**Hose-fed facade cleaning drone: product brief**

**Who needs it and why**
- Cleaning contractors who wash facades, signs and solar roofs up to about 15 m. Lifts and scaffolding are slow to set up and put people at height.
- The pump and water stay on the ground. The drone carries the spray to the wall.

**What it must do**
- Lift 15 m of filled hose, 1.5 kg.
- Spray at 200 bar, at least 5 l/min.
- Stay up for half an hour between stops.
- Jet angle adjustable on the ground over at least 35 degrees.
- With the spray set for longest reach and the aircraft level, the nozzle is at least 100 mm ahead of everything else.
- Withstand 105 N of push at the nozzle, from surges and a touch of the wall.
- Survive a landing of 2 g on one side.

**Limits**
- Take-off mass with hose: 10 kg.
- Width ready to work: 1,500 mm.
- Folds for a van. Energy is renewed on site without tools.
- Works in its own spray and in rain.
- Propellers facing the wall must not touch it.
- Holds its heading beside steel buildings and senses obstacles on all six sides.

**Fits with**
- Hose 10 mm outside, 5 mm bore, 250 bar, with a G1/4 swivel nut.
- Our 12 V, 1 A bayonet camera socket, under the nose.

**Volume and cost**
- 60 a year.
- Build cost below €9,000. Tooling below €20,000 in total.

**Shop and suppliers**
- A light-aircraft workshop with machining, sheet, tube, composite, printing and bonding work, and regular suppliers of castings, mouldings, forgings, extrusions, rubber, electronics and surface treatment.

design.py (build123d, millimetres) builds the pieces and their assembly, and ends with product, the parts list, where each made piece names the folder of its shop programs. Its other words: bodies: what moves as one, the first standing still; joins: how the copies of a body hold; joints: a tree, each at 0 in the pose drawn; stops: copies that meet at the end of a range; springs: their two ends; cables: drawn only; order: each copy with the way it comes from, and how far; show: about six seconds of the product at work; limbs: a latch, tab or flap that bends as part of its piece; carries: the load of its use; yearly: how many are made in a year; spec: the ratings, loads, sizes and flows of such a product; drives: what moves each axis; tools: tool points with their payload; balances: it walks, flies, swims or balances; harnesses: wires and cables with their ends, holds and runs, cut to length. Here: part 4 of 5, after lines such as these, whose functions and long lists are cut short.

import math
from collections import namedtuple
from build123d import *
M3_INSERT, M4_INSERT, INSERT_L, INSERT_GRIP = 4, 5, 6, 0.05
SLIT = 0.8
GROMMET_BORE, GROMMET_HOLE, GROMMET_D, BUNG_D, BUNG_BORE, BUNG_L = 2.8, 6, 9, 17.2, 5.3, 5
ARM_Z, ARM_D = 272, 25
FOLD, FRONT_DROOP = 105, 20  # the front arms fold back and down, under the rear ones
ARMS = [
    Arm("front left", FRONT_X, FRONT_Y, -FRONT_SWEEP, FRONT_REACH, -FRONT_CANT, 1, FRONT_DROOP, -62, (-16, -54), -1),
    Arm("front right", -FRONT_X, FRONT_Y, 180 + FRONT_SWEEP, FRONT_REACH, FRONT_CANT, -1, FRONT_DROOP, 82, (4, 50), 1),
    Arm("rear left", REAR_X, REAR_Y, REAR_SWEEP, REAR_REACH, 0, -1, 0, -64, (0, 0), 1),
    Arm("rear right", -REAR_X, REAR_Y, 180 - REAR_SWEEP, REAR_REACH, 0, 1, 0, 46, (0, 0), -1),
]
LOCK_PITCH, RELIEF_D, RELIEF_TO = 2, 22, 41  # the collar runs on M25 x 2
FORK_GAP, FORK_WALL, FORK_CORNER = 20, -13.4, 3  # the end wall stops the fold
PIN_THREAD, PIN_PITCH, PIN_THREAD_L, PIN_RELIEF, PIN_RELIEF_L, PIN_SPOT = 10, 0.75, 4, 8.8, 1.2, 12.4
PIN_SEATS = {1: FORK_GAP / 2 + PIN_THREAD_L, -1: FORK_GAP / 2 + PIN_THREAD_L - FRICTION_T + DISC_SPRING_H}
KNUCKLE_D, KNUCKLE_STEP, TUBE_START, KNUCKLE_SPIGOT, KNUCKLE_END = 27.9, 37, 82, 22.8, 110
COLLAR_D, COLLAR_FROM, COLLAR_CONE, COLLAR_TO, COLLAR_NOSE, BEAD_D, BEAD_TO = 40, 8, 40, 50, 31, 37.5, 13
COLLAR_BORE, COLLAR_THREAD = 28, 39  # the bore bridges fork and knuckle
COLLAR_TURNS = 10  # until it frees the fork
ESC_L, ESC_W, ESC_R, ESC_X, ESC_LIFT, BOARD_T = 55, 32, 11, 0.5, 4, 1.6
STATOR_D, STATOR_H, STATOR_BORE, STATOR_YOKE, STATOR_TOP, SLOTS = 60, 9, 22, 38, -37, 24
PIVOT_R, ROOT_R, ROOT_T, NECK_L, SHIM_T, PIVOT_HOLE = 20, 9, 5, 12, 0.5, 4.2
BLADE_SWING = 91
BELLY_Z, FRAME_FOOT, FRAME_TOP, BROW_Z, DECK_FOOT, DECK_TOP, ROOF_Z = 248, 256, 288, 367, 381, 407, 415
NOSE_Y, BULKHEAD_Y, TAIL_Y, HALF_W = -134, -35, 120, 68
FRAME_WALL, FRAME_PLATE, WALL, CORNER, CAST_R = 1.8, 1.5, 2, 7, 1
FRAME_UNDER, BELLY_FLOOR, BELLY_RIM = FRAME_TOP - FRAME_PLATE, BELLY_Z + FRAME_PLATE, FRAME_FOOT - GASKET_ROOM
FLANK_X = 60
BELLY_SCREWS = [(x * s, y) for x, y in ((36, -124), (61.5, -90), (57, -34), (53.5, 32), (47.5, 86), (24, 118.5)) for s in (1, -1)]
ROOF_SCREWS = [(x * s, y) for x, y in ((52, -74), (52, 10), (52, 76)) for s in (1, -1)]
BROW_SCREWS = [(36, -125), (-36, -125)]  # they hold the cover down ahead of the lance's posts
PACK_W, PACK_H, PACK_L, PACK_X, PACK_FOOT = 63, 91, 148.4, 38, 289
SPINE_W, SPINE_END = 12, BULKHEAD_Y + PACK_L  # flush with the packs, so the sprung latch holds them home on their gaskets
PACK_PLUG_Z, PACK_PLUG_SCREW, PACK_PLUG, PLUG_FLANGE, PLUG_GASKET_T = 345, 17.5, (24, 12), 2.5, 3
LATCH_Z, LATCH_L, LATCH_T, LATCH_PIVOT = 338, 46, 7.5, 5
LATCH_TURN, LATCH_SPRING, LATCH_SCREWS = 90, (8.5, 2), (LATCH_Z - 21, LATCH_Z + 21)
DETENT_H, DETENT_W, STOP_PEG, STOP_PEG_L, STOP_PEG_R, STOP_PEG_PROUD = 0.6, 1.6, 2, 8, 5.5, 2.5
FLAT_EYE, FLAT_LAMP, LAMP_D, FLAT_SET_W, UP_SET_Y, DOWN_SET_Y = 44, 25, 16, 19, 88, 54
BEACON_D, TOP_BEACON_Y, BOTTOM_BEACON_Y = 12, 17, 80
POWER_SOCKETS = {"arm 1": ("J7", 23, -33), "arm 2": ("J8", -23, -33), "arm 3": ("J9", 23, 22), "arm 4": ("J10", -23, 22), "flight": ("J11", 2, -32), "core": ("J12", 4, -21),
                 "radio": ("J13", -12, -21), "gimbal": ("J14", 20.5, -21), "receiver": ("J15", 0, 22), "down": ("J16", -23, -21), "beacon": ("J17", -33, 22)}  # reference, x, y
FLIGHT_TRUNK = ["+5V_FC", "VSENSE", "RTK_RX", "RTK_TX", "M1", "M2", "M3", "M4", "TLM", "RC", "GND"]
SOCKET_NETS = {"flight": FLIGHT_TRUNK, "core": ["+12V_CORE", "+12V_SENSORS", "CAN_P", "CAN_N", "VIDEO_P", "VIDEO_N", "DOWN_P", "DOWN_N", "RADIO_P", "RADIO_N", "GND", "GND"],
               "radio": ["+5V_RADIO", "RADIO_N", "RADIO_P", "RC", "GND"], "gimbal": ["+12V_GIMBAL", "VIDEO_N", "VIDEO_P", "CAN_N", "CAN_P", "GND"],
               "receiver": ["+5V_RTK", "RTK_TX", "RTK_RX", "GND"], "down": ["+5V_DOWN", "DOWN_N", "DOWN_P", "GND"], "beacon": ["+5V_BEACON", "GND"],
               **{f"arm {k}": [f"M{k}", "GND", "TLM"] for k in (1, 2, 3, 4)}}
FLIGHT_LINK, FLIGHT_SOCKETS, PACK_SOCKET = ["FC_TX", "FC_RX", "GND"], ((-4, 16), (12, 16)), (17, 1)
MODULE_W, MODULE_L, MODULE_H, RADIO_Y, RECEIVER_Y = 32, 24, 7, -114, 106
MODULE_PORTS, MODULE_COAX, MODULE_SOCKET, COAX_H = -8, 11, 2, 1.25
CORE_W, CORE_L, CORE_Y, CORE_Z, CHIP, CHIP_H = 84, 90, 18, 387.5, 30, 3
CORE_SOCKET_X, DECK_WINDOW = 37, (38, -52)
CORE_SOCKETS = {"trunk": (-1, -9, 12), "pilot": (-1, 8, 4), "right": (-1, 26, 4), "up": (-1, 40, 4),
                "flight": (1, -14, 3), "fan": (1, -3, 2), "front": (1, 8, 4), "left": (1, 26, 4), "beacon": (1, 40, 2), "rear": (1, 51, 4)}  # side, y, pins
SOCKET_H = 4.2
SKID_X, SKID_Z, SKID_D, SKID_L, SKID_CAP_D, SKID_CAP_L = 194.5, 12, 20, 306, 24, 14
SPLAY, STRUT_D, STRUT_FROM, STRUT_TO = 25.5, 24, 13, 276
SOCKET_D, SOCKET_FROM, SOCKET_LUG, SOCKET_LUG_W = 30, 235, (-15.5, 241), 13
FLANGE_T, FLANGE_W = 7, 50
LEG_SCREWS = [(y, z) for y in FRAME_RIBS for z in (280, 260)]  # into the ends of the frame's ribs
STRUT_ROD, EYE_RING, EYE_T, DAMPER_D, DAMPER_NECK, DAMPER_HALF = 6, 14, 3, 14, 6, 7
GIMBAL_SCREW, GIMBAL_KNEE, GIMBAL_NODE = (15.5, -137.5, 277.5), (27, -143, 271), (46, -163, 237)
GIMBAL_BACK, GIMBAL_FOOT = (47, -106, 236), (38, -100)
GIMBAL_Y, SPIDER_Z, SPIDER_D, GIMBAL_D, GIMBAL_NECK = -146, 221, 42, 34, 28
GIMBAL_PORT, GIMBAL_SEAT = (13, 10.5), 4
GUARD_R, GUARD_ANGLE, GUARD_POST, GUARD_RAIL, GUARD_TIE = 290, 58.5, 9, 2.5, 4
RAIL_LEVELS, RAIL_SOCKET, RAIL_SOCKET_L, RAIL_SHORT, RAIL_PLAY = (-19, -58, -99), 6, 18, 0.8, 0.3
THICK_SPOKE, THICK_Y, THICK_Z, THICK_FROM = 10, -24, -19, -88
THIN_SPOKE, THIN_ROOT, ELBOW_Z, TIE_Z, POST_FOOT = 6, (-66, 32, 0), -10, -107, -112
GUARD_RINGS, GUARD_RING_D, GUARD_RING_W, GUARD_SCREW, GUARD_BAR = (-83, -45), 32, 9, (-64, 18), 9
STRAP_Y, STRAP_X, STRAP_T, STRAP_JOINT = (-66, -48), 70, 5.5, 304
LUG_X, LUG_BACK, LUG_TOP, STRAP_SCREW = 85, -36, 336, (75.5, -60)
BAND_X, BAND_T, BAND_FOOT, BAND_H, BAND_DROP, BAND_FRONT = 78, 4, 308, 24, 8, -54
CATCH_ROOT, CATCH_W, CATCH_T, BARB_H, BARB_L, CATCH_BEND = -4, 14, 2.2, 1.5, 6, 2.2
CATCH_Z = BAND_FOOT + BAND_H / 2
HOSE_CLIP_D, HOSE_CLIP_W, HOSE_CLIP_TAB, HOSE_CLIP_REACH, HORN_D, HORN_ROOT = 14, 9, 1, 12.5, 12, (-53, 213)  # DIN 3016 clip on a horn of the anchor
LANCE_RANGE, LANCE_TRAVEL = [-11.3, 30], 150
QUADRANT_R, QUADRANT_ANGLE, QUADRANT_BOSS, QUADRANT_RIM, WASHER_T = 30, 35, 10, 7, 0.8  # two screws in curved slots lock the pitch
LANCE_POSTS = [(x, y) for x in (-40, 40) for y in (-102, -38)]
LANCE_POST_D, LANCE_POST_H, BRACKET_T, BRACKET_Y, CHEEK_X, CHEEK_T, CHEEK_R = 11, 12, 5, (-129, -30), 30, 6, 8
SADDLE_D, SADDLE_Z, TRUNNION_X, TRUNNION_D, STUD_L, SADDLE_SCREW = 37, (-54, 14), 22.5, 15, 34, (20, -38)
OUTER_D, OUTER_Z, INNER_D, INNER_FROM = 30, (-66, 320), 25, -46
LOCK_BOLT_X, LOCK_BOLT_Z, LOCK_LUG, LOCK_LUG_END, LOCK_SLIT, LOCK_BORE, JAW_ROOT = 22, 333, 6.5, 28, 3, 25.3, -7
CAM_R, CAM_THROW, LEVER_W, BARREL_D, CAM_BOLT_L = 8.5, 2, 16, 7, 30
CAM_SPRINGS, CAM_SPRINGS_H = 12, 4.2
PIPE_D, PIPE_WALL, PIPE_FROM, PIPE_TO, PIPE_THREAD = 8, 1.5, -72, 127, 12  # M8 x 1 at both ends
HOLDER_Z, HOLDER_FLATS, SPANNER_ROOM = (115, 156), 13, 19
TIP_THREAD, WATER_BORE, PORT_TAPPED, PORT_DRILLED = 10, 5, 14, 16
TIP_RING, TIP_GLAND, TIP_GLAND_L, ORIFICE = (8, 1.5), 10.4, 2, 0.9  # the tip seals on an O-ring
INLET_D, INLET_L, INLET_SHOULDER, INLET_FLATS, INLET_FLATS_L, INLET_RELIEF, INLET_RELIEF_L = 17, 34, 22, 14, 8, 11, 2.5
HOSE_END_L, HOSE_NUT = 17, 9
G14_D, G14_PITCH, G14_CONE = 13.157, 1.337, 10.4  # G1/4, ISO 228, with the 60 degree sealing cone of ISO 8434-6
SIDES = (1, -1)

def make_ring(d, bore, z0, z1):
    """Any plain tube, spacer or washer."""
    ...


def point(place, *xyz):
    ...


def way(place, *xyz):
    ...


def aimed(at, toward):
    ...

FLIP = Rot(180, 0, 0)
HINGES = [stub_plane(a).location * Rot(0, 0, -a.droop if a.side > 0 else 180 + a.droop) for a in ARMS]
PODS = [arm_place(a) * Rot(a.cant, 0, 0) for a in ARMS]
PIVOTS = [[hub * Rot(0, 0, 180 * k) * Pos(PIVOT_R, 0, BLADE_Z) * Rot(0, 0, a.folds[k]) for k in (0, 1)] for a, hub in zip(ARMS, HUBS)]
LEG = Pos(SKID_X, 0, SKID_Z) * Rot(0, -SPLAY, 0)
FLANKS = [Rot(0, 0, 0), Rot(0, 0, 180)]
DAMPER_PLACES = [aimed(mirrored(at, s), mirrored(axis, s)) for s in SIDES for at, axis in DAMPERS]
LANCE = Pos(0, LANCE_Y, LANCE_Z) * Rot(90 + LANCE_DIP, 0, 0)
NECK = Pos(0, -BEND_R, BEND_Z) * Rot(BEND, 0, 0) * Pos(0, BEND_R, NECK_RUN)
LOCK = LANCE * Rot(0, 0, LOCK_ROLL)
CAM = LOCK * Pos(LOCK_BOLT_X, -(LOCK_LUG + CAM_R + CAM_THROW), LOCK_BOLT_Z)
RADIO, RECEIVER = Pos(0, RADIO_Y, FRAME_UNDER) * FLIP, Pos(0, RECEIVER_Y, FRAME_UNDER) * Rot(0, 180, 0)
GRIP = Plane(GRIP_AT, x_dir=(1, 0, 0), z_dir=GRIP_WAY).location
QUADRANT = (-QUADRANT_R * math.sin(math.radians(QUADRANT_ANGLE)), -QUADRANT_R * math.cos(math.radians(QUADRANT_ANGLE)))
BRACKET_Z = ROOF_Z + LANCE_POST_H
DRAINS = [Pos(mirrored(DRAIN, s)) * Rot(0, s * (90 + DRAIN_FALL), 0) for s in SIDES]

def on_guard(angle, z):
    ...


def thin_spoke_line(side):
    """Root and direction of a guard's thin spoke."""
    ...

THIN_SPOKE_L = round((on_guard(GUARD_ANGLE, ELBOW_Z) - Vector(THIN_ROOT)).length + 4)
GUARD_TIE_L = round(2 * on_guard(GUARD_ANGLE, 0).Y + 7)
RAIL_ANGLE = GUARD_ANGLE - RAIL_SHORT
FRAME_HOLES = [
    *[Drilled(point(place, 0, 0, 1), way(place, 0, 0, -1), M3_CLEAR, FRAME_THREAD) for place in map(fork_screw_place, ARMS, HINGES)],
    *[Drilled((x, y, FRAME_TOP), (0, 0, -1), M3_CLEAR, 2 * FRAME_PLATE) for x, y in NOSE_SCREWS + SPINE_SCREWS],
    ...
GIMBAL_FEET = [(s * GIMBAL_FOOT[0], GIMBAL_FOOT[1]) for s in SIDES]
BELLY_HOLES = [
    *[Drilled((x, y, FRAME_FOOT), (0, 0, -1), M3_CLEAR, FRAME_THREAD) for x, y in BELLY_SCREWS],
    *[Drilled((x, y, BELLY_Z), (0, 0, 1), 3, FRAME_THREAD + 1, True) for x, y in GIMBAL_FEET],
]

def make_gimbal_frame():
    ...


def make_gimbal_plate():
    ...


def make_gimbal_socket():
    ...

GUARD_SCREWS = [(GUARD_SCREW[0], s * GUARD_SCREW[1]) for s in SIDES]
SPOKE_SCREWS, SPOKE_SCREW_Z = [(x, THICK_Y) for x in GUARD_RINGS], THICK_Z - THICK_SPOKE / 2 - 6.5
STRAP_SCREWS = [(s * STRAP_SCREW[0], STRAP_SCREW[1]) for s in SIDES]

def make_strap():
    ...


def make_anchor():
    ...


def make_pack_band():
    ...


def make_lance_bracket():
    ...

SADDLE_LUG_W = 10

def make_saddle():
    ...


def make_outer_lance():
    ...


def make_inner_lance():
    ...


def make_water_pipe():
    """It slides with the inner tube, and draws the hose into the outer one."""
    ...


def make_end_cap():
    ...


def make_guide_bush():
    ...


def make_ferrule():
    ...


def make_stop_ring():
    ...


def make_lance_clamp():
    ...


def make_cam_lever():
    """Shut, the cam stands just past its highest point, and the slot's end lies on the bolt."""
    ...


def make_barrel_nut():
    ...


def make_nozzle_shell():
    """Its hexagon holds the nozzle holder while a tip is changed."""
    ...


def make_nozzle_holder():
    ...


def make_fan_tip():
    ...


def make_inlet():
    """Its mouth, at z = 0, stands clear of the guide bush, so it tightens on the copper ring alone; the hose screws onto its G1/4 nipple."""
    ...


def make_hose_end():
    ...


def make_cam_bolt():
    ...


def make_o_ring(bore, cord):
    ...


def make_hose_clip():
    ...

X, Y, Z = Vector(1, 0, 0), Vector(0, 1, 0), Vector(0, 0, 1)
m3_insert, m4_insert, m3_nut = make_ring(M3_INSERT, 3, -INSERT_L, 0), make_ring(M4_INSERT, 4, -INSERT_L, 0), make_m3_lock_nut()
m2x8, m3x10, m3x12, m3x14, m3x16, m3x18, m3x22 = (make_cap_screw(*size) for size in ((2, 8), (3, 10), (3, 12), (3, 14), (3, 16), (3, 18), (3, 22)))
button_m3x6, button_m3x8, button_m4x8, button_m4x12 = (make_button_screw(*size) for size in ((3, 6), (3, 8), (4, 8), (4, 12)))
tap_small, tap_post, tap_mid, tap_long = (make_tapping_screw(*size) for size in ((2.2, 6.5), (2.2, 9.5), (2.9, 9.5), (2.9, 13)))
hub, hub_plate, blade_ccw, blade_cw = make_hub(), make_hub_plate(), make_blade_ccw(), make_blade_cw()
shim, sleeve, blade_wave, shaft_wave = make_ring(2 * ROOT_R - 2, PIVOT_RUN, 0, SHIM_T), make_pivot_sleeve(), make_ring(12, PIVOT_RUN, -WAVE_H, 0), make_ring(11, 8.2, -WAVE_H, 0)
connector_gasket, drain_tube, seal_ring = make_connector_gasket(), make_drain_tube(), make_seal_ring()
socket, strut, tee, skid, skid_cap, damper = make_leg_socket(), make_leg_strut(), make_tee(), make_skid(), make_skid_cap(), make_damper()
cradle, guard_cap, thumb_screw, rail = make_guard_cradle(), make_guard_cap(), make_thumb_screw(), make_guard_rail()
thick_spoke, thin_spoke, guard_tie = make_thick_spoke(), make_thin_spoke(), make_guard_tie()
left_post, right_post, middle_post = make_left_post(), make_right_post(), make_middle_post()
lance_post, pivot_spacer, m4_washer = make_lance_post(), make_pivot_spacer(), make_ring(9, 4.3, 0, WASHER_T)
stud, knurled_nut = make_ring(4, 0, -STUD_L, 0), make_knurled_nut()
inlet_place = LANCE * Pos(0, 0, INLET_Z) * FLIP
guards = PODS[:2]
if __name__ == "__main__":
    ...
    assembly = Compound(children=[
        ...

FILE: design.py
        *[place * Pos(0, 0, ROOT_T / 2) * shim for pair in PIVOTS for place in pair],  # Blade washer
        *[place * Pos(0, 0, -ROOT_T / 2) * blade_wave for pair in PIVOTS for place in pair],  # Blade wave washer
        *[place * blade_ccw for arm, pair in zip(ARMS, PIVOTS) if arm.hand > 0 for place in pair],  # Propeller blade CCW
        *[place * blade_cw for arm, pair in zip(ARMS, PIVOTS) if arm.hand < 0 for place in pair],  # Propeller blade CW
        *[flank * socket for flank in FLANKS],  # Leg socket
        *[flank * aimed((FLANK_X + FLANGE_T, y, z), X) * m3x14 for flank in FLANKS for y, z in LEG_SCREWS],  # Leg screw
        *[flank * LEG * aimed((SOCKET_LUG[0], -SOCKET_LUG_W / 2, SOCKET_LUG[1]), -Y) * m3x18 for flank in FLANKS],  # Leg clamp screw
        *[flank * aimed(point(LEG, SOCKET_LUG[0], SOCKET_LUG_W / 2, SOCKET_LUG[1]), Y) * m3_nut for flank in FLANKS],  # Leg clamp nut
        *[flank * LEG * Pos(0, 0, STRUT_FROM) * strut for flank in FLANKS],  # Leg strut
        *[flank * LEG * tee for flank in FLANKS],  # Leg tee
        *[flank * LEG * aimed(-Y * SKID_L / 2, Y) * skid for flank in FLANKS],  # Skid
        *[flank * LEG * aimed(Y * s * SKID_L / 2, Y * s) * skid_cap for flank in FLANKS for s in SIDES],  # Skid cap
        Location() * make_gimbal_frame(),  # Gimbal frame-1
        Location() * make_gimbal_plate(),  # Gimbal plate-1
        Pos(0, GIMBAL_Y, SPIDER_Z) * make_gimbal_socket(),  # Gimbal socket-1
        *[place * damper for place in DAMPER_PLACES],  # Damper
        *[aimed((s * GIMBAL_SCREW[0], NOSE_Y - GIMBAL_SEAT, GIMBAL_SCREW[2]), -Y) * m3x10 for s in SIDES],  # Gimbal screw
        *[Pos(x, y, BELLY_Z - EYE_T) * FLIP * m3x10 for x, y in GIMBAL_FEET],  # Gimbal foot screw
        *[place * cradle for place in guards],  # Guard cradle
        *[place * guard_cap for place in guards],  # Guard cap
        *[place * Pos(x, y, -SLIT / 2) * m3_insert for place in guards for x, y in GUARD_SCREWS],  # Guard insert
        *[place * Pos(*GUARD_SCREWS[0], GUARD_BAR) * m3x16 for place in guards],  # Guard screw
        *[place * Pos(*GUARD_SCREWS[1], GUARD_BAR) * thumb_screw for place in guards],  # Guard thumb screw
        *[place * aimed((THICK_FROM, THICK_Y, THICK_Z), X) * thick_spoke for place in guards],  # Thick spoke
        *[place * Pos(x, y, SPOKE_SCREW_Z) * FLIP * tap_small for place in guards for x, y in SPOKE_SCREWS],  # Spoke screw
        *[place * aimed(*thin_spoke_line(s)) * thin_spoke for place in guards for s in SIDES],  # Thin spoke
        *[place * middle_post for place in guards],  # Middle post
        *[place * left_post for place in guards],  # Left post
        *[place * right_post for place in guards],  # Right post
        *[place * Pos(0, 0, z) * Rot(0, 0, -RAIL_ANGLE) * rail for place in guards for z in RAIL_LEVELS],  # Guard rail
        *[place * aimed((on_guard(GUARD_ANGLE, 0).X, -GUARD_TIE_L / 2, TIE_Z), Y) * guard_tie for place in guards],  # Guard tie
        Location() * make_strap(),  # Strap-1
        Location() * make_anchor(),  # Hose anchor-1
        Location() * make_pack_band(),  # Pack band-1
        *[Pos(x, y, STRAP_JOINT) * FLIP * m3_insert for x, y in STRAP_SCREWS],  # Strap insert
        *[Pos(x, y, STRAP_JOINT - 10) * FLIP * m3x16 for x, y in STRAP_SCREWS],  # Strap screw
        GRIP * make_hose_clip(),  # Hose clip-1
        GRIP * aimed((-HOSE_CLIP_D / 2, HOSE_CLIP_REACH, 0), X) * m4_insert,  # Anchor insert-1
        GRIP * aimed((HOSE_CLIP_TAB - HOSE_CLIP_D / 2, HOSE_CLIP_REACH, 0), X) * button_m4x8,  # Anchor screw-1
        *[Pos(x, y, ROOF_Z) * m3_insert for x, y in LANCE_POSTS],  # Cover insert
        *[Pos(x, y, ROOF_Z) * lance_post for x, y in LANCE_POSTS],  # Lance post
        *[Pos(x, y, BRACKET_Z + BRACKET_T) * m3x22 for x, y in LANCE_POSTS],  # Bracket screw
        Location() * make_lance_bracket(),  # Lance bracket-1
        LANCE * make_saddle(),  # Saddle-1
        LANCE * aimed((SADDLE_LUG_W / 2, *SADDLE_SCREW), X) * m3x16,  # Saddle screw-1
        LANCE * aimed((-SADDLE_LUG_W / 2, *SADDLE_SCREW), -X) * m3_nut,  # Saddle nut-1
        *[LANCE * aimed(X * s * TRUNNION_X, X * s) * m4_insert for s in SIDES],  # Saddle insert
        *[LANCE * aimed(X * s * TRUNNION_X, X * s) * pivot_spacer for s in SIDES],  # Pivot spacer
        *[LANCE * aimed((s * CHEEK_X, *QUADRANT), X * s) * m4_insert for s in SIDES],  # Quadrant insert
        *[LANCE * aimed((s * (CHEEK_X + CHEEK_T), *QUADRANT), X * s) * m4_washer for s in SIDES],  # Quadrant washer
        *[LANCE * aimed((s * (CHEEK_X + CHEEK_T + WASHER_T), *QUADRANT), X * s) * button_m4x12 for s in SIDES],  # Quadrant screw
        *[LANCE * aimed(X * s * (TRUNNION_X - INSERT_L + STUD_L), X * s) * stud for s in SIDES],  # Pivot stud
        *[LANCE * aimed(X * s * (CHEEK_X + CHEEK_T), X * s) * knurled_nut for s in SIDES],  # Pivot nut
        LANCE * make_outer_lance(),  # Outer lance tube-1
        LANCE * make_inner_lance(),  # Inner lance tube-1
        LANCE * make_water_pipe(),  # Water pipe-1
        LANCE * Pos(0, 0, OUTER_Z[0]) * FLIP * make_end_cap(),  # Lance end cap-1
        LANCE * Pos(0, 0, INNER_FROM) * FLIP * make_guide_bush(),  # Guide bush-1
        LANCE * Pos(0, 0, OUTER_Z[1] - LANCE_TRAVEL) * make_stop_ring(),  # Stop ring-1
        inlet_place * make_inlet(),  # Water inlet-1
        *[place * seal_ring for place in (inlet_place, LANCE * NECK * Pos(0, 0, HOLDER_Z[0]))],  # Seal ring
        inlet_place * Pos(0, 0, INLET_L) * make_hose_end(),  # Hose fitting-1
        LOCK * make_lance_clamp(),  # Lance clamp-1
        CAM * make_cam_lever(),  # Cam lever-1
        CAM * make_barrel_nut(),  # Barrel nut-1
        LOCK * aimed((LOCK_BOLT_X, LOCK_LUG, LOCK_BOLT_Z), Y) * make_ring(CAM_SPRINGS, 4.2, 0, CAM_SPRINGS_H),  # Cam disc springs-1
        LOCK * aimed((LOCK_BOLT_X, LOCK_LUG + CAM_SPRINGS_H, LOCK_BOLT_Z), Y) * make_cam_bolt(),  # Cam bolt-1
        LANCE * NECK * make_ferrule(),  # Ferrule-1
        LANCE * NECK * make_nozzle_shell(),  # Nozzle shell-1
        LANCE * NECK * make_nozzle_holder(),  # Nozzle holder-1
        LANCE * NECK * Pos(0, 0, HOLDER_Z[1]) * make_fan_tip(),  # Fan tip-1
        LANCE * NECK * Pos(0, 0, HOLDER_Z[1] - TIP_GLAND_L / 2) * make_o_ring(*TIP_RING),  # Tip O-ring-1
    ])


# ---------------------------------------------------------------- product
BLUE, PALE_BLUE, DEEP_BLUE, GREY, BLACK = "#0ab4f0 paint", "#5fd4f2 paint", "#1f78e0 paint", "#4a4648 plastic", "#26262a plastic"
BLACK_METAL, STEEL, BLACK_STEEL = "#2e2d30 anodised", "stainless steel", "blackened steel"
ALUMINIUM, HARD_ALUMINIUM, CAST_ALUMINIUM = "aluminium 6061-T6", "aluminium 7075-T6", "aluminium A356"  # the castings are heat treated to T6
CARBON = "carbon fibre (CFRP)"  # with crossed plies, against splitting at the holes
UP, DOWN, AHEAD, ASTERN = [0, 0, 1], [0, 0, -1], [0, -1, 0], [0, 1, 0]


def made(material, finish, *names, **more):
    return {name: {"folder": name.lower().replace(" ", "_"), "material": material, "finish": finish, **more} for name in names}


def bought(what, finish, *names, **more):
    return {name: {"bought": what, "finish": finish, **more} for name in names}


def thread(male, d, pitch, start, end):
    start, end = ([0, 0, p] if isinstance(p, (int, float)) else p for p in (start, end))
    return {"male": male, "d": d, "pitch": pitch, "from": start, "to": end}


def tapped(holes):
    return [thread(False, hole.d, 0.5, list(hole.at), list(Vector(hole.at) + Vector(hole.along) * hole.depth)) for hole in holes if hole.tapped]


def copies(name, count, lot=1):
    """The names of the lot-th set of `count` copies."""
    return [f"{name}-{(lot - 1) * count + k}" for k in range(1, count + 1)]


def of(lot, *names):
    """One arm's or leg's copies; (name, count) where it has several."""
    return [copy for name in names for copy in (copies(*name, lot) if isinstance(name, tuple) else copies(name, 1, lot))]


def put(names, source=None, travel=60, **more):
    return {"put": [names] if isinstance(names, str) else names, **({"from": list(source), "travel": travel} if source else {}), **more}


LOCKING = "A2 with locking patch"
MOTOR_KIT = "frameless outrunner motor 6009, 24 slots, 28 poles, 130 rpm/V, 48 V 900 W"
PIECES = {
    **made(CAST_ALUMINIUM, "#4a4648 paint", "Frame", threads=tapped(FRAME_HOLES)),
    **made(CAST_ALUMINIUM, "#4a4648 paint", "Belly cover", threads=tapped(BELLY_HOLES)),
    **made("PA12", GREY, "Spine", "Sensor deck", "Top cover", "Pod", "Pod cap", "Antenna post", "RTK foot", "Leg socket", "Leg tee",
           "Gimbal frame", "Gimbal plate", "Middle post", "Left post", "Right post"),
    **made("PA12", BLACK, "Battery latch", "Guard cradle", "Guard cap", "Air duct"),
    **made("PA12", BLUE, "Nose shell", "RTK cap", "Strap", "Hose anchor", "Pack band", "Lance bracket", "Saddle"),
    **made("PA12", PALE_BLUE, "Lance clamp", "Cam lever"),
    **made("PA12", DEEP_BLUE, "Nozzle shell"),
    **made("resin", "#ff5040 plastic", "Front lens", folder="lamp_lens"),
    **made("resin", "clear", "Rear lens", folder="lamp_lens"),
    **made("PA6-GF30", "#55565e plastic", "Propeller blade CCW", "Propeller blade CW"),
    **made(CARBON, BLUE, "Front arm tube", "Rear arm tube", "Leg strut", "Skid"),
    **made(CARBON, BLACK, "Thick spoke", "Thin spoke", "Guard tie"),
    **made(HARD_ALUMINIUM, BLACK_METAL, "Guard rail", "Propeller hub"),
    **made(HARD_ALUMINIUM, BLACK_METAL, "Fork", threads=[thread(False, PIN_THREAD, PIN_PITCH, [0, s * seat, 0], [0, s * FORK_GAP / 2, 0]) for s, seat in PIN_SEATS.items()]),
    **made("stainless steel 303", STEEL, "Hinge pin", threads=[thread(True, PIN_THREAD, PIN_PITCH, -PIN_RELIEF_L, -PIN_THREAD_L)]),
    **made("phenolic laminate", "brown plastic", "Friction washer"),
    **made("copper", "copper", "Seal ring"),
    **made("PVC", GREY, "Drain tube"),
    **made(HARD_ALUMINIUM, BLACK_METAL, "Knuckle", threads=[thread(True, ARM_D, LOCK_PITCH, RELIEF_TO, TUBE_START)]),
    **made(ALUMINIUM, BLACK_METAL, "Motor base", "Bell", "Hub plate", "Lance post"),
    **made(ALUMINIUM, "aluminium", "Bearing spacer"),
    **made("aluminium 6063-T6", BLACK_METAL, "Heat sink"),
    **made(ALUMINIUM, BLUE, "Outer lance tube"),
    **made("aluminium 6061-T4", PALE_BLUE, "Inner lance tube"),
    **made("acetal (POM)", BLACK, "Lock collar", threads=[thread(False, ARM_D, LOCK_PITCH, COLLAR_THREAD, COLLAR_TO)]),
    **made("PVC", BLACK, "Lance end cap", "Guide bush", "Ferrule", "Stop ring", "Pivot spacer"),
    **made("stainless steel 420", STEEL, "Motor shaft"),
    **made("stainless steel 316", STEEL, "Water pipe", threads=[thread(True, PIPE_D, 1, PIPE_FROM, PIPE_FROM + PIPE_THREAD),
                                                                  thread(True, PIPE_D, 1, point(NECK, 0, 0, PIPE_TO), point(NECK, 0, 0, PIPE_TO - PIPE_THREAD))]),
    **made("stainless steel 303", STEEL, "Water inlet", threads=[thread(False, PIPE_D, 1, 0, PIPE_THREAD)]),
    **made("stainless steel 303", STEEL, "Nozzle holder", threads=[thread(False, PIPE_D, 1, HOLDER_Z[0], HOLDER_Z[0] + PIPE_THREAD)]),
    **made("stainless steel 303", STEEL, "Pivot sleeve"),
    **made("brass C360", "brass", "Thrust washer", "Barrel nut"),
    **made("foam", "black rubber", "Belly gasket", "Pod gasket", "Top gasket", "Duct gasket", "Connector gasket"),
    **made("FR4", "green", "Power board", "Flight board", "Speed controller"),
    **made("FR4", "white", "Antenna strip"),
    **bought(MOTOR_KIT, "copper", "Stator", material="electrical steel M270-35A", grams=135),
    **bought(MOTOR_KIT, BLACK_STEEL, "Magnet ring", material="mild steel S235", grams=36),
    **bought("BEARING 688", STEEL, "Bearing outer ring", "Bearing inner ring"),
    **bought("hard-cased lithium battery pack 12S 45.6 V 5935 mAh 274 Wh with protection, fuse, switch, SMBus gauge and thermistor", BLUE, "Battery pack", material="PC", grams=1350),
    **bought("blade connector 60 V 60 A, two power and four signal blades, with leads", BLACK, "Pack connector", material="PA6-GF30", grams=12),
    **bought("vision processor module 12 V 8 W", "green", "Vision processor", material="FR4", grams=62),
    **bought("radio module 2.4 and 5.8 GHz 5 V 2 W", "aluminium", "Radio module", material=ALUMINIUM, grams=14),
    **bought("dual-antenna RTK receiver module 5 V 0.6 W", "aluminium", "RTK receiver", material=ALUMINIUM, grams=14),
    **bought("helical GNSS antenna 30 x 30", "white plastic", "RTK antenna", material="PC", grams=14),
    **bought("front stereo camera and infrared ranger module 5 V 1 W", "black plastic", "Front sensor set", material="PC", grams=28),
    **bought("rear stereo camera and infrared ranger module 5 V 1 W", "black plastic", "Rear sensor set", material="PC", grams=28),
    **bought("side stereo camera and infrared ranger module 5 V 1 W", "black plastic", "Side sensor set", material="PC", grams=34),
    **bought("stereo camera and infrared ranger module with lights 5 V 2 W", "black plastic", "Vertical sensor set", material="PC", grams=20),
    **bought("camera module 145 degrees 5 V 1 W", "black plastic", "Pilot camera", material="PC", grams=18),
    **bought("LED strobe beacon 5 V 0.5 W", "clear", "Beacon", material="PC", grams=3),
    **bought("blower fan 40 x 40 x 10, 12 V 1 W, potted to IP68", "black plastic", "Blower", material="PBT-GF30", grams=13),
    **bought("gimbal bayonet socket 12 V 1 A with cap", GREY, "Gimbal socket", material=ALUMINIUM, grams=42),
    **bought("rubber damper ball 14", "black rubber", "Damper", material="silicone", grams=2),
    **bought("self-adhesive gel damping pad 9 x 9 x 6", "grey rubber", "Gel pad", material="silicone", grams=0.5),
    **bought("thermal pad 18 x 6 x 3.5, 6 W/mK", "grey rubber", "Thermal pad", material="silicone", grams=1),
    **bought("thermal pad 30 x 30 x 1.5", "grey rubber", "Processor thermal pad", material="silicone", grams=3),
    **bought("rubber grommet 2.8 x 6 x 9 for a 2 mm wall", "black rubber", "Lead grommet", material="rubber EPDM", grams=0.2),
    **bought("slit gel sealing grommet 17.2 x 5 for a 16 mm hole, IP67 round loose wires", "black rubber", "Fork grommet", "Pod grommet", material="silicone", grams=1),
    **bought("ORING 24x2", "black rubber", "Collar O-ring"),
    **bought("ORING 8x1.5", "black rubber", "Tip O-ring", material="rubber FKM"),
    **bought("DIN 3016 rubber-lined P-clip 10 x 9, M4", "black rubber", "Hose clip", material="stainless steel 304", grams=4),
    **bought("single wire seal 4.9 x 4 for AWG16 in a 4.5 mm hole", "black rubber", "Phase grommet", material="rubber EPDM", grams=0.1),
    **bought("rubber end cap for 20 mm tube", "black rubber", "Skid cap", material="rubber EPDM", grams=5),
    **bought("PTFE washer 16 x 6.2 x 0.5", "white plastic", "Blade washer", material="PTFE", grams=0.2),
    **bought("flat fan spray tip 15 degrees, size 02, M10 x 1", STEEL, "Fan tip", material="stainless steel 420", grams=9, threads=[thread(True, TIP_THREAD, 1, -TIP_GLAND_L, -10)]),
    **bought("crimped hose fitting DN5 with G1/4 swivel nut, 250 bar", STEEL, "Hose fitting", material="stainless steel 316", grams=24, threads=[thread(False, G14_D, G14_PITCH, -HOSE_NUT, 0)]),
    **bought("ISO 7379 shoulder screw 5 x 8, M4", BLACK_STEEL, "Latch pivot screw", material="stainless steel 304", grams=3.4, threads=[thread(True, 4, 0.7, 0, -6)]),
    **bought("knurled thumb screw M3 x 16 with locking patch", BLACK, "Guard thumb screw", material="stainless steel 304", grams=3, threads=[thread(True, 3, 0.5, 0, -16)]),
    **bought("INSERT M3x6", "brass", "Pod insert", "Guard insert", "Strap insert", "Cover insert"),
    **bought("INSERT M4x6", "brass", "Latch insert", "Anchor insert", "Saddle insert", "Quadrant insert"),
    **bought("TAPPING 2.9x13 A2", BLACK_STEEL, "Frame screw", "Deck screw", "Cover screw"),
    **bought("TAPPING 2.9x9.5 A2", BLACK_STEEL, "Connector screw"),
    **bought("TAPPING 2.2x6.5 A2", BLACK_STEEL, "Cheek screw", "Processor screw", "Duct screw", "Latch plate screw", "Spoke screw"),
    **bought("TAPPING 2.2x9.5 A2", BLACK_STEEL, "Antenna screw"),
    **bought(f"ISO4762 M2x8 {LOCKING}", STEEL, "Controller screw"),
    **bought(f"ISO4762 M3x10 {LOCKING}", BLACK_STEEL, "Gimbal screw", "Gimbal foot screw", "Belly screw"),
    **bought(f"ISO4762 M3x12 {LOCKING}", BLACK_STEEL, "Pod screw"),
    **bought(f"ISO4762 M3x14 {LOCKING}", BLACK_STEEL, "Leg screw"),
    **bought(f"ISO4762 M3x16 {LOCKING}", BLACK_STEEL, "Strap screw", "Guard screw", "Saddle screw"),
    **bought(f"ISO4762 M3x18 {LOCKING}", BLACK_STEEL, "Hub screw", "Leg clamp screw"),
    **bought(f"ISO4762 M3x22 {LOCKING}", BLACK_STEEL, "Bracket screw"),
    **bought("flat knurled thumb screw M4 x 30 with locking patch", STEEL, "Cam bolt", material="stainless steel 304", grams=6, threads=[thread(True, 4, 0.7, 0, -CAM_BOLT_L)]),
    **bought("stack of six disc springs 12 x 4.2 x 0.6, 6 high, 520 N at 4.2", STEEL, "Cam disc springs", material="stainless spring steel 301", grams=2.8),
    **bought("disc spring DIN 2093 A14, 14 x 7.2 x 0.8, 1.1 high, 700 N at 0.9", STEEL, "Hinge disc spring", material="stainless spring steel 301", grams=0.7),
    **bought(f"ISO7380 M3x6 {LOCKING}", BLACK_STEEL, "Fork screw", "Power board screw"),
    **bought(f"ISO7380 M3x8 {LOCKING}", BLACK_STEEL, "Motor screw"),
    **bought(f"ISO7380 M4x8 {LOCKING}", BLACK_STEEL, "Anchor screw"),
    **bought(f"ISO7380 M4x12 {LOCKING}", BLACK_STEEL, "Blade screw", "Quadrant screw"),
    **bought("ISO10511 M3", STEEL, "Leg clamp nut", "Saddle nut"),
    **bought("ISO7089 M4", STEEL, "Quadrant washer"),
    **bought("ISO2338 2x8", STEEL, "Latch stop pin"),
    **bought("ISO 8746 grooved pin with round head 2.5 x 3", STEEL, "Tube pin", material="stainless steel 303", grams=0.2),
    **bought("DIN6799 6", STEEL, "Shaft clip"),
    **bought("multi-turn wave spring washer 8.5 x 5.4, 4.5 high, 25 N at 2, solid at 1", STEEL, "Latch wave washer", material="stainless spring steel 301", grams=0.2),
    **bought("light wave spring washer 12 x 6.2 x 0.15, 1.2 high, 20 N at 0.5", STEEL, "Blade wave washer", material="stainless spring steel 301", grams=0.1),
    **bought("light wave spring washer 11 x 8.2 x 0.15, 1.2 high, 15 N at 0.5", STEEL, "Shaft wave washer", material="stainless spring steel 301", grams=0.1),
    **bought("flat knurled thumb nut 16 x 4, tapped M4", BLUE, "Pivot nut", material=ALUMINIUM, grams=2, threads=[thread(False, 4, 0.7, 0, 4)]),
    **bought(f"ROD M4x{STUD_L} {LOCKING}", BLACK_STEEL, "Pivot stud"),
    **bought("nylon spacer 4 x 2.2 x 4", "white plastic", "Controller spacer", material="PA6", grams=0.05),
}

LANCE_COPIES = of(1, "Saddle", "Saddle screw", "Saddle nut", ("Saddle insert", 2), ("Pivot spacer", 2), ("Pivot stud", 2), ("Pivot nut", 2), ("Quadrant insert", 2),
                  ("Quadrant washer", 2), ("Quadrant screw", 2), "Outer lance tube", "Lance end cap", "Lance clamp", "Barrel nut", "Cam bolt", "Cam disc springs")
WAND_COPIES = of(1, "Inner lance tube", "Water pipe", "Guide bush", "Stop ring", "Water inlet", "Hose fitting", "Ferrule", "Nozzle shell", "Nozzle holder", "Fan tip",
                 ("Seal ring", 2), "Tip O-ring")
CATCHES = [{"name": f"{side} catch", "of": "Pack band-1", "at": [s * (BAND_X + BAND_T - CATCH_T / 2), CATCH_ROOT, CATCH_Z], "axis": [0, 0, -s], "range": [0, CATCH_BEND],
            "box": [[min(s * BAND_X, s * (LUG_X + 1)), BAND_FRONT - 1, CATCH_Z - (CATCH_W + 1) / 2], [max(s * BAND_X, s * (LUG_X + 1)), CATCH_ROOT, CATCH_Z + (CATCH_W + 1) / 2]]}
           for side, s in zip(("left", "right"), SIDES)]
UNCAUGHT = {catch["name"]: CATCH_BEND for catch in CATCHES}
BAND_OFF = UNCAUGHT | {"band": 180}
LATCH_LIFTED = BAND_OFF | {"battery latch.slide": DETENT_H}
BODIES = {"airframe": ["Frame-1"], "lance": LANCE_COPIES, "wand": WAND_COPIES, "cam lever": ["Cam lever-1"], "latch": ["Battery latch-1"], "pack band": ["Pack band-1"],
          "left pack": ["Battery pack-1"], "right pack": ["Battery pack-2"]}
JOINTS = [
    {"name": "lance pitch", "type": "hinge", "on": "airframe", "moves": "lance", "at": point(LANCE, 0, 0, 0), "axis": [1, 0, 0], "range": LANCE_RANGE,
     "holds_by": ["Quadrant washer-1", "Lance bracket-1"]},
    {"name": "lance reach", "type": "slide", "on": "lance", "moves": "wand", "at": point(LANCE, 0, 0, OUTER_Z[1]), "axis": way(LANCE, 0, 0, 1), "range": [0, LANCE_TRAVEL],
     "after": {"lance lock": 90}, "holds_by": ["Lance clamp-1", "Inner lance tube-1"]},  # unlocked, the wand can also be turned
    {"name": "lance lock", "type": "hinge", "on": "lance", "moves": "cam lever", "at": point(CAM, 0, 0, 0), "axis": way(CAM, 0, 0, -1), "range": [0, 90],
     "holds_by": ["Cam lever-1", "Lance clamp-1"]},
    {"name": "battery latch", "type": "turn-slide", "on": "airframe", "moves": "latch", "at": [0, SPINE_END, LATCH_Z], "axis": ASTERN,
     "range": {"slide": [0, DETENT_H], "turn": [0, LATCH_TURN]}, "after": LATCH_LIFTED, "holds_by": ["Latch wave washer-1", "Battery latch-1"]},
    {"name": "band", "type": "slide", "on": "airframe", "moves": "pack band", "at": [0, SPINE_END, BAND_FOOT], "axis": ASTERN, "range": [0, BAND_OFF["band"]], "comes_out": True,
     "after": UNCAUGHT},
    *[{"name": f"{side} pack slide", "type": "slide", "on": "airframe", "moves": f"{side} pack", "at": [s * PACK_X, 0, PACK_PLUG_Z], "axis": ASTERN, "range": [0, 165],
       "comes_out": True, "after": LATCH_LIFTED | {"battery latch.turn": LATCH_TURN}} for side, s in zip(("left", "right"), SIDES)],
]

STOPS = [{"joint": "lance pitch", "at": LANCE_RANGE[0], "between": ["Saddle-1", "Lance bracket-1"]},
         {"joint": "lance pitch", "at": LANCE_RANGE[1], "between": ["Outer lance tube-1", "Lance bracket-1"]},
         {"joint": "lance reach", "at": 0, "between": ["Guide bush-1", "Lance end cap-1"]},
         {"joint": "lance reach", "at": LANCE_TRAVEL, "between": ["Stop ring-1", "Lance clamp-1"]},
         *[{"joint": "battery latch.turn", "at": at, "between": ["Battery latch-1", "Latch stop pin-1"]} for at in (0, LATCH_TURN)]]
JOINS = [[copy, host, how] for host, how, names in [
    ("Frame-1", "glue", of(1, ("Fork", 4), ("Gel pad", 4), "Radio module", "RTK receiver")),
    ("Flight board-1", "glue", copies("Gel pad", 4)),
    ("Sensor deck-1", "glue", of(1, "Front sensor set", "Rear sensor set", ("Side sensor set", 2), "Pilot camera", ("Drain tube", 2))),
    *[(f"Pack connector-{k}", "glue", of(k, "Connector gasket")) for k in (1, 2)],
    ("Vision processor-1", "glue", ["Processor thermal pad-1"]),
    ("Air duct-1", "glue", of(1, "Heat sink", "Blower", ("Drain tube", 2))),
    ("Air duct-1", "snap", ["Lead grommet-1"]),
    ("Belly cover-1", "snap", ["Lead grommet-2"]),
    ("Top cover-1", "glue", of(1, "Vertical sensor set", "Beacon", "Top gasket", "Duct gasket")),
    ("Belly cover-1", "glue", of(2, "Vertical sensor set", "Beacon") + ["Belly gasket-1"]),
    ("Top cover-1", "press", copies("Cover insert", 4)),
    ("Spine-1", "press", ["Latch insert-1"]),
    ("Spine-1", "glue", ["Latch stop pin-1"]),
    ("Gimbal plate-1", "glue", ["Gimbal socket-1"]),
    ("Gimbal plate-1", "snap", copies("Damper", 4)),
    ("Gimbal frame-1", "snap", copies("Damper", 4)),
    ("Strap-1", "press", copies("Strap insert", 2)),
    ("Hose anchor-1", "press", ["Anchor insert-1"]),
    ("Saddle-1", "press", of(1, ("Saddle insert", 2), ("Quadrant insert", 2))),
    ("Outer lance tube-1", "clamp", ["Saddle-1"]),
    ("Outer lance tube-1", "glue", ["Lance clamp-1", "Lance end cap-1"]),
    ("Inner lance tube-1", "glue", of(1, "Guide bush", "Stop ring", "Ferrule")),
    ("Ferrule-1", "glue", ["Nozzle shell-1"]),
    ("Guide bush-1", "glue", ["Water pipe-1"]),
] for copy in names]
DRIVES, ARM_STEPS, PROPELLER_STEPS, GUARD_STEPS, LEG_STEPS = [], [], [], [], []
UNLOCKED = 360 * COLLAR_TURNS

for k, (arm, hinge, place, pivots) in enumerate(zip(ARMS, HINGES, PODS, PIVOTS), 1):
    front = arm.y < 0
    tube = f"Front arm tube-{k}" if front else f"Rear arm tube-{k - 2}"
    blades = copies("Propeller blade CCW" if arm.hand > 0 else "Propeller blade CW", 2, 1 if front else 2)
    sleeves, washers, waves, pins = (copies(name, 2, k) for name in ("Pivot sleeve", "Blade washer", "Blade wave washer", "Hinge pin"))
    outers, inners = copies("Bearing outer ring", 2, k), copies("Bearing inner ring", 2, k)
    above, below, outboard, inboard = (way(place, *v) for v in ((0, 0, 1), (0, 0, -1), (1, 0, 0), (-1, 0, 0)))
    antenna = of(k, "Antenna post", "Antenna strip") if front else of(k - 2, "RTK foot", "RTK antenna", "RTK cap")
    guard = of(k, "Guard cradle", "Guard cap", ("Guard insert", 2), "Guard screw", "Guard thumb screw", "Thick spoke", ("Thin spoke", 2), "Middle post", "Left post",
               "Right post", ("Guard rail", 3), "Guard tie", ("Spoke screw", 2)) if front else []
    BODIES |= {
        f"{arm.name} arm": [tube] + antenna + guard + outers + of(k, "Knuckle", "Tube pin", "Collar O-ring", "Pod", "Pod grommet", "Pod gasket", "Pod cap", ("Pod insert", 4), ("Pod screw", 4), "Antenna screw", "Speed controller", ("Controller spacer", 2),
                                                                  ("Controller screw", 2), ("Thermal pad", 2), "Motor base", ("Phase grommet", 3), ("Motor screw", 4), "Stator", "Bearing spacer")
        + [lamp := f"Front lens-{k}" if front else f"Rear lens-{k - 2}"],
        f"{arm.name} collar": of(k, "Lock collar"),
        f"{arm.name} bell": inners + sleeves + washers + waves + of(k, "Bell", "Magnet ring", "Motor shaft", "Thrust washer", "Shaft wave washer", "Shaft clip",
                                                                    "Propeller hub", "Hub plate", ("Hub screw", 2), ("Blade screw", 2)),
        **{f"{arm.name} blade {n}": [blade] for n, blade in enumerate(blades, 1)},
    }
    first = {f"{arm.name} lock": UNLOCKED}
    if not front:  # a rear arm folds over the folded front one, with its blades laid outward
        ahead = ARMS[k - 3].name
        first |= {f"{ahead} lock": UNLOCKED, f"{ahead} fold": FOLD, f"{arm.name} rotor": math.copysign(90, arm.hub) - arm.hub,
                  f"{arm.name} blade fold 1": -math.copysign(75, arm.hub), f"{arm.name} blade fold 2": math.copysign(75, arm.hub)}
    JOINTS += [
        # Before a front arm folds, its guard comes off and its blades are laid along it
        {"name": f"{arm.name} fold", "type": "hinge", "on": "airframe", "moves": f"{arm.name} arm", "at": point(hinge, 0, 0, 0), "axis": way(hinge, 0, 1, 0), "range": [0, FOLD],
         "after": first, "holds_by": of(k, "Friction washer", "Knuckle"), "lifted": front},
        {"name": f"{arm.name} lock", "type": "screw", "on": f"{arm.name} arm", "moves": f"{arm.name} collar", "at": point(hinge, 0, 0, COLLAR_FROM), "axis": outboard,
         "pitch": LOCK_PITCH, "range": [0, 360 * (TUBE_START - COLLAR_TO) / LOCK_PITCH]},  # its thread ends against the tube
        {"name": f"{arm.name} rotor", "type": "hinge", "on": f"{arm.name} arm", "moves": f"{arm.name} bell", "at": point(place, 0, 0, STATOR_TOP), "axis": above},
        *[{"name": f"{arm.name} blade fold {n + 1}", "type": "hinge", "on": f"{arm.name} bell", "moves": f"{arm.name} blade {n + 1}", "at": point(pivot, 0, 0, 0), "axis": above,
           "range": [-BLADE_SWING - arm.folds[n], BLADE_SWING - arm.folds[n]], "holds_by": [waves[n], blades[n]]} for n, pivot in enumerate(pivots)],
    ]
    STOPS += [{"joint": f"{arm.name} fold", "at": at, "between": of(k, "Knuckle", "Fork")} for at in (0, FOLD)]
    STOPS.append({"joint": f"{arm.name} lock", "at": 0, "between": of(k, "Lock collar", "Fork")})
    # 0.073 N m an amp: 12 A without end, 22 A for seconds; 5200 rpm on a full pack
    DRIVES.append({"joint": f"{arm.name} rotor", "by": of(k, "Stator", "Magnet ring"), "rated": 0.9, "peak": 1.6, "speed": 5200 * 6, "brake": False})
    # The lower bearing's outer ring is bonded with a medium-strength retaining compound, which cures under the wave washer's preload
    JOINS += [[tube, f"Knuckle-{k}", "glue"], [*of(k, "Tube pin", "Knuckle"), "press"], [*of(k, "Fork grommet", "Fork"), "press"],
              *[[copy, f"Pod-{k}", "glue"] for copy in [lamp] + of(k, "Pod gasket")],
              *[[copy, antenna[0], "glue"] for copy in antenna[1:]], *[[copy, f"Pod-{k}", "press"] for copy in of(k, ("Pod insert", 4), "Pod grommet")],
              *[[copy, f"Motor base-{k}", "press"] for copy in outers[:1] + copies("Phase grommet", 3, k)], *[[copy, f"Motor shaft-{k}", "press"] for copy in inners + of(k, "Bell")],
              *[[copy, f"Motor base-{k}", "glue"] for copy in outers[1:] + of(k, "Stator", ("Thermal pad", 2))], [*of(k, "Magnet ring", "Bell"), "glue"]]
    ARM_STEPS += [
        # The bonded rotor is balanced to G6.3 with compound in the bell's dish
        {"group": f"rotor {k}", "steps": [put(of(k, "Bell")), put(of(k, "Motor shaft"), below), put(of(k, "Magnet ring"), above), put([outers[1], inners[1]], above)]},
        # As the rotor goes in, a sleeve through the base's lip backs the upper bearing's inner ring
        {"group": f"motor {k}", "steps": [
            put(of(k, "Motor base")), put(copies("Phase grommet", 3, k), above),
            put([outers[0], inners[0]], below), put(of(k, "Bearing spacer"), below), put(of(k, "Stator"), below),
            put(f"@rotor {k}", below), put(of(k, "Thrust washer"), above), put(of(k, "Shaft wave washer"), above), put(of(k, "Shaft clip"), inboard),
            put(of(k, ("Thermal pad", 2), ("Controller spacer", 2)), above),
            put(of(k, "Speed controller"), above), put(copies("Controller screw", 2, k), above)]},
        {"group": f"pod {k}", "steps": [put(of(k, "Pod")), put(copies("Pod insert", 4, k), above), put(lamp, outboard), put(of(k, "Pod gasket"), below)]},
        {"group": f"antenna {k}", "steps": [put(antenna[0]), *[put(copy, below if front else above, 80) for copy in antenna[1:]]]},
        {"group": f"arm {k}", "steps": [put(of(k, "Knuckle")), *[put(copy, outboard, KNUCKLE_END) for copy in of(k, "Collar O-ring", "Lock collar")], put(tube, outboard),
                                        put(of(k, "Tube pin"), below)]},
        # On the bench the loom's plugs are fed out through the pod's open 16 mm hole, and the antenna is plugged; then the grommet is closed round the loom and pressed in
        {"group": f"head {k}", "steps": [put(f"@motor {k}"), put(f"@pod {k}", above), put(copies("Motor screw", 4, k), above), put(f"@antenna {k}", above),
                                         put(of(k, "Antenna screw"), outboard), put(of(k, "Pod grommet"), inboard)]},
        put(f"@arm {k}", outboard), put(of(k, "Friction washer", "Hinge disc spring"), way(hinge, 1, 0, 0), 30),
        put(pins[0], way(hinge, 0, 1, 0), 30), put(pins[1], way(hinge, 0, -1, 0), 30),
        # The loom is drawn through arm and fork as the head goes on; the fork's grommet is closed round it inside the frame
        put(f"@head {k}", outboard), put(of(k, "Pod cap"), path=[way(place, 0, 0, 14), way(place, -40, 0, 0), way(place, 0, 0, 40)]),
        put(copies("Pod screw", 4, k), above), put(of(k, "Fork grommet"), inboard, 15),
    ]
    PROPELLER_STEPS += [
        # The blades are weighed and paired within 0.05 g, and the propeller is trimmed level on a balancer
        {"group": f"propeller {k}", "steps": [put(of(k, "Propeller hub")), *[put(pair, below) for pair in (sleeves, washers, blades, waves)], put(of(k, "Hub plate"), below),
                                              put(copies("Blade screw", 2, k), below)]},
        put(f"@propeller {k}", below), put(copies("Hub screw", 2, k), below),
    ]
    if front:
        rails, spokes, ends = copies("Guard rail", 3, k), copies("Thin spoke", 2, k), of(k, "Left post", "Right post")
        JOINS += [*[[copy, f"Guard cradle-{k}", "press"] for copy in copies("Guard insert", 2, k)],
                  *[[copy, f"Guard cradle-{k}", "glue"] for copy in spokes + of(k, "Thick spoke")], *[[copy, f"Middle post-{k}", "glue"] for copy in rails + of(k, "Thick spoke")],
                  *[[copy, end, "glue"] for end, spoke in zip(ends, spokes) for copy in rails + [spoke, f"Guard tie-{k}"]]]
        GUARD_STEPS += [
            {"group": f"cradle {k}", "steps": [put(of(k, "Guard cradle")), put(copies("Guard insert", 2, k), above)]},
            put(f"@cradle {k}", path=[way(place, -30, 0, 0), way(place, 0, 0, -22), way(place, 0, -150 * arm.side, 0)]), put(of(k, "Guard cap"), above),
            put(of(k, "Guard screw", "Guard thumb screw"), above), put(of(k, "Thick spoke"), outboard, 150), put(copies("Spoke screw", 2, k), below, 15),
            put(of(k, "Middle post"), outboard),
            put(rails, outboard, turn={"at": point(place, 0, 0, 0), "axis": above, "angle": -66 * arm.side}),
            *[put(end, outboard, turn={"at": point(place, 0, 0, 0), "axis": above, "angle": 6 * s}) for end, s in zip(ends, SIDES)],
            *[put(spoke, way(place, *thin_spoke_line(s)[1]), THIN_SPOKE_L + 10) for spoke, s in zip(spokes, SIDES)],
            put(of(k, "Guard tie"), way(place, 0, -arm.side, 0), GUARD_TIE_L + 10),
        ]

for k, (flank, s) in enumerate(zip(FLANKS, SIDES), 1):
    JOINS += [[*of(k, "Leg socket", "Leg strut"), "clamp"], [*of(k, "Leg strut", "Leg tee"), "glue"], [*of(k, "Skid", "Leg tee"), "glue"],
              *[[cap, f"Skid-{k}", "press"] for cap in copies("Skid cap", 2, k)]]
    LEG_STEPS += [
        {"group": f"leg {k}", "steps": [put(of(k, "Leg tee")), put(of(k, "Skid"), AHEAD, 200), put(of(k, "Leg strut"), way(flank * LEG, 0, 0, 1)),
                                        *[put(cap, [0, s * end, 0]) for cap, end in zip(copies("Skid cap", 2, k), SIDES)]]},
        put(f"@leg {k}", way(flank * LEG, 0, 0, -1)),
        put(of(k, "Leg clamp screw"), [0, -s, 0], 30), put(of(k, "Leg clamp nut"), [0, s, 0], 20),
    ]

FORWARD, BACKWARD, JET, RECOIL = (way(place, 0, 0, s) for place in (LANCE, LANCE * NECK) for s in SIDES)
# The hose clip is closed round the hose once this is laid
ORDER = [
    put("Frame-1"),
    *[step for k, (arm, hinge) in enumerate(zip(ARMS, HINGES), 1)
      for step in (put(of(k, "Fork"), way(hinge, 0, 0, 1)), put(of(k, "Fork screw"), way(hinge, 0, arm.side, 0)))],
    put(["Radio module-1", "RTK receiver-1"], DOWN), put(copies("Gel pad", 4), UP), put("Flight board-1", UP),
    {"group": "nose", "steps": [put("Nose shell-1"), put(copies("Pack connector", 2), ASTERN), put(copies("Connector screw", 4), ASTERN),
                                put(copies("Connector gasket", 2), ASTERN), put(copies("Cheek screw", 2), AHEAD)]},
    put("@nose", UP), put("Spine-1", UP, 110), put(copies("Frame screw", 7), DOWN), put("Power board-1", DOWN), put(copies("Power board screw", 4), DOWN),
    *ARM_STEPS,
    {"group": "deck", "steps": [
        put("Sensor deck-1"), *[put(f"Side sensor set-{k}", path=[[-4 * s, 0, 0], [0, 0, 40]]) for k, s in enumerate(SIDES, 1)], put("Pilot camera-1", path=[[0, 7, 0], [0, 0, 50]]),
        put("Front sensor set-1", path=[[0, 14.5, 0], [0, 0, 50]]), put("Rear sensor set-1", path=[[0, -15, 0], [0, 0, 40]]), put("Vision processor-1", UP),
        put(copies("Processor screw", 4), UP), put("Processor thermal pad-1", UP)]},
    put("@deck", UP), put(copies("Deck screw", 5), UP),
    {"group": "duct", "steps": [put("Air duct-1"), put("Lead grommet-1", [1, 0, 0]), put(["Heat sink-1", "Blower-1"], UP)]},
    put("@duct", UP), put(copies("Duct screw", 4), UP), *[put(f"Drain tube-{k}", way(place, 0, 0, 1)) for k, place in enumerate(DRAINS, 1)],
    {"group": "top", "steps": [put("Top cover-1"), put(copies("Cover insert", 4), UP), put(of(1, "Vertical sensor set", "Beacon", "Top gasket", "Duct gasket"), DOWN)]},
    put("@top", UP), put(copies("Cover screw", len(ROOF_SCREWS + BROW_SCREWS)), UP),
    *[put(names, [s, 0, 0]) for k, s in enumerate(SIDES, 1) for names in (of(k, "Leg socket"), copies("Leg screw", 4, k))],
    {"group": "belly", "steps": [put("Belly cover-1"), put(of(2, "Vertical sensor set", "Beacon", "Lead grommet") + ["Belly gasket-1"], UP)]},
    put("@belly", DOWN), put(copies("Belly screw", len(BELLY_SCREWS)), DOWN),
    {"group": "gimbal", "steps": [put("Gimbal plate-1"), put("Gimbal socket-1", DOWN), *[put(f"Damper-{k}", way(place, 0, 0, 1)) for k, place in enumerate(DAMPER_PLACES, 1)]]},
    put("Gimbal frame-1", DOWN), put(copies("Gimbal screw", 2), AHEAD), put(copies("Gimbal foot screw", 2), DOWN), put("@gimbal", DOWN),
    *LEG_STEPS,
    put(of(1, "Latch insert", "Latch stop pin", ("Latch plate screw", 2)), ASTERN), put(copies("Battery pack", 2), ASTERN, 170),
    *[put(copy, ASTERN) for copy in of(1, "Battery latch", "Latch wave washer", "Latch pivot screw")],
    *PROPELLER_STEPS,
    {"group": "strap", "steps": [put("Strap-1"), put(copies("Strap insert", 2), DOWN)]}, put("@strap", UP, 130),
    {"group": "anchor", "steps": [put("Hose anchor-1"), *[put(copy, [1, 0, 0]) for copy in of(1, "Anchor insert", "Hose clip", "Anchor screw")]]},
    put("@anchor", DOWN), put(copies("Strap screw", 2), DOWN), put("Pack band-1", ASTERN, 180),
    put(copies("Lance post", 4), UP), put("Lance bracket-1", UP), put(copies("Bracket screw", 4), UP),
    {"group": "saddle", "steps": [put("Saddle-1"), *[put(copy, [s, 0, 0]) for k, s in enumerate(SIDES, 1) for copy in of(k, "Saddle insert", "Quadrant insert", "Pivot spacer")]]},
    put("@saddle", UP),
    *[put(copy, [s, 0, 0]) for k, s in enumerate(SIDES, 1) for copy in of(k, "Pivot stud", "Pivot nut", "Quadrant washer", "Quadrant screw")],
    {"group": "lever", "steps": [put("Cam lever-1"), put("Barrel nut-1", FORWARD)]},
    {"group": "inlet", "steps": [put("Water inlet-1"), put("Seal ring-1", FORWARD)]},
    # The shell is the holder's spanner: the two are screwed onto the pipe together, before the adhesive on the ferrule and in the guide bush cures
    {"group": "nozzle", "steps": [put("Nozzle holder-1"), put("Seal ring-2", RECOIL), put("Nozzle shell-1", RECOIL)]},
    {"group": "tip", "steps": [put("Fan tip-1"), put("Tip O-ring-1", RECOIL)]},
    {"group": "wand", "steps": [put("Inner lance tube-1"), put("Water pipe-1", FORWARD, 560), *[put(copy, BACKWARD, 440) for copy in of(1, "Lance clamp", "Stop ring", "Guide bush")],
                                *[put(copy, JET, 160) for copy in ("Ferrule-1", "@nozzle", "@tip")], put("@inlet", BACKWARD)]},
    put("Outer lance tube-1", FORWARD, 100), put("Saddle screw-1", [1, 0, 0]), put("Saddle nut-1", [-1, 0, 0]), put("Lance end cap-1", BACKWARD),
    put("@wand", FORWARD, 440), put("@lever", way(LOCK, 0, -1, 0)), *[put(copy, way(LOCK, 0, 1, 0)) for copy in of(1, "Cam disc springs", "Cam bolt")], put("Hose fitting-1", BACKWARD),
    *GUARD_STEPS,
]

# Rails. VBAT: 45.6 V from the two fused packs, 24 A each, through an ideal diode each; 12 A to each arm, 22 A for seconds, behind a 20 A fuse.
# +12V and +5V: six 1 A converters on the power board (processor, upper sensors, gimbal; flight board, radios, belly), with a fuse in each lead that leaves it.
# Each motor: the speed controller in its pod (sensorless, no brake, limited by its shunt and thermistor), which also lights the pod's lamp; supply, DShot and telemetry come by the arm's loom.
# Flight board: +5V_FC, the motor signals, the satellite receiver and the radio's control line by the flight trunk; the packs by their data leads; the processor by the flight link.
# Processor: +12V, radio, downward sensors, gimbal bus and video by the core trunk; it feeds the other sensor sets, pilot camera, blower and top beacon by their leads.
# Antennas: a coaxial cable in each loom. There is no stop button: the packs' switches cut the supply, and the radio stops the motors.
COLOURS = {"VBAT": "red", "+12V": "orange", "+5V": "red", "GND": "black"}
PLUGS_UNDER, PLUGS_BEND, PLUGS_OVER = FRAME_FOOT + 6, FRAME_FOOT + 10, DECK_TOP - 3  # where the leads turn out of the power board's and the processor's plugs
USB, TWO_POLE = ["+5V", "USB_N", "USB_P", "GND"], ["+5V", "GND"]


def on_power(name):
    return {"board": "Power board-1", "ref": POWER_SOCKETS[name][0], "keyed": "length of the lead"}


def on_processor(name):
    side, y, pins = CORE_SOCKETS[name]
    return {"on": "Vision processor-1", "by": f"JST GH {pins}", "at": [side * CORE_SOCKET_X, y, CORE_Z + BOARD_T + SOCKET_H], "out": UP, "row": ASTERN, "keyed": "length of the lead"}


def on_module(copy, place, name):
    return {"on": copy, "by": f"JST GH {len(SOCKET_NETS[name])}", "at": point(place, 0, MODULE_PORTS, MODULE_H + MODULE_SOCKET), "out": DOWN, "row": [1, 0, 0]}


def lead(copy, at, out, **more):
    return {"on": copy, "by": "lead", "at": list(at), "out": list(out), **more}


def cores(nets):
    """Net, pin, pin, colour and amps of each core."""
    rails = [net.split("_")[0] for net in nets]
    return [[net, str(pin), str(pin), COLOURS.get(rail, "white" if pin % 2 else "blue"), 1 if rail in COLOURS else 0.02] for pin, (net, rail) in enumerate(zip(nets, rails), 1)]


def link(name, after, start, end, nets, *run, **holds):
    """Thin wires, pin to pin; each data pair is a screened twisted pair of its own."""
    paired = [core for core in cores(nets) if core[0].endswith(("_P", "_N"))]
    return {"name": name, "after": after, "ends": {"a": start, "b": end}, "holds": holds, "runs": [{"via": ["a", *run, "b"], "cover": "twisted"}],
            "wires": [[net, f"a.{pin}", f"b.{pin}", f"AWG28 PTFE {colour}", amps] for net, pin, _, colour, amps in cores(nets) if not net.endswith(("_P", "_N"))],
            "cables": [{"kind": "2xAWG30 screened twisted pair", "d": 1.3, "from": "a", "to": "b", "cores": paired[n:n + 2]} for n in range(0, len(paired), 2)]}


def sealed_link(name, after, start, end, nets, kind, *run, **holds):
    """A round jacketed cable, which fills its grommet."""
    return {"name": name, "after": after, "ends": {"a": start, "b": end}, "holds": holds, "runs": [["a", *run, "b"]],
            "cables": [{"kind": kind, "d": GROMMET_BORE, "from": "a", "to": "b", "cores": cores(nets)}]}


SIDE_LEAD_X = HALF_W - WALL - 6
HARNESSES = [
    link("Flight trunk", "Power board screw-1", on_power("flight"), {"board": "Flight board-1", "ref": "J1"}, FLIGHT_TRUNK, 100, (-3, -45, PLUGS_UNDER), (-4, -62, 286), (-4, -70, 313)),
    link("Core trunk", "Deck screw-1", on_power("core"), on_processor("trunk"), SOCKET_NETS["core"], 128, (5, -27, PLUGS_UNDER + 1), (7, -42, PLUGS_UNDER - 4), (5, -61, 286), "wall",
         125, (-12, -44, 360), (-36, -52, 380), (-37, -30, PLUGS_OVER), wall={"by": "tape", "on": "Nose shell-1", "at": [-6, BULKHEAD_Y - WALL - 1.8, 335], "along": UP}),
    link("Flight link", "Power board screw-1", {"board": "Flight board-1", "ref": "J2"}, on_processor("flight") | {"after": "Deck screw-1"}, FLIGHT_LINK,
         68, (12, -68, 320), "wall", 108, (16, -44, 362), (36, -53, 382), (37, -28, PLUGS_OVER - 2),
         wall={"by": "tape", "on": "Nose shell-1", "at": [6, BULKHEAD_Y - WALL - 0.8, 335], "along": UP}),
    link("Radio lead", "Power board screw-1", on_power("radio"), on_module("Radio module-1", RADIO, "radio"), SOCKET_NETS["radio"],
         106, (-12, -28, PLUGS_UNDER), (-11, -45, PLUGS_UNDER - 2), (-5, -95, PLUGS_UNDER)),
    link("Receiver lead", "Power board screw-1", on_power("receiver"), on_module("RTK receiver-1", RECEIVER, "receiver"), SOCKET_NETS["receiver"], 92, (0, 28, PLUGS_BEND), (0, 88, PLUGS_UNDER + 2)),
    sealed_link("Gimbal lead", "Cover screw-1", on_power("gimbal"),
         {"on": "Gimbal socket-1", "by": "JST GH 6", "at": [0, GIMBAL_Y + GIMBAL_PORT[0], SPIDER_Z + GIMBAL_PORT[1]], "out": ASTERN, "row": [1, 0, 0],
          "fitted_in_place": True, "after": "@gimbal"},
         SOCKET_NETS["gimbal"], "6xAWG28 cable in twisted pairs", 108, (20, -30, PLUGS_UNDER - 2), (14, -50, PLUGS_UNDER - 4), (3, -88, PLUGS_UNDER + 2), "grommet", 44, (0, -112, 233),
         grommet={"by": "Lead grommet-2", "at": [0, GIMBAL_FOOT[1], BELLY_Z + WALL / 2], "along": DOWN}),
    link("Downward sensor lead", "Leg screw-8", on_power("down"), lead("Vertical sensor set-2", (-20, DOWN_SET_Y - FLAT_SET_W / 2, BELLY_Z + 6), AHEAD), SOCKET_NETS["down"],
         115, (-20, -13, PLUGS_UNDER - 3), (6, 0, 255), (4, 16, 255), (-18, 30, 255)),
    link("Bottom beacon lead", "Leg screw-8", on_power("beacon"), lead("Beacon-2", (-9, BOTTOM_BEACON_Y, BELLY_FLOOR + 2), (-1, 0, 0)), SOCKET_NETS["beacon"],
         105, (-34, 29, PLUGS_BEND), (-44, 44, 261), (-30, 66, 260)),
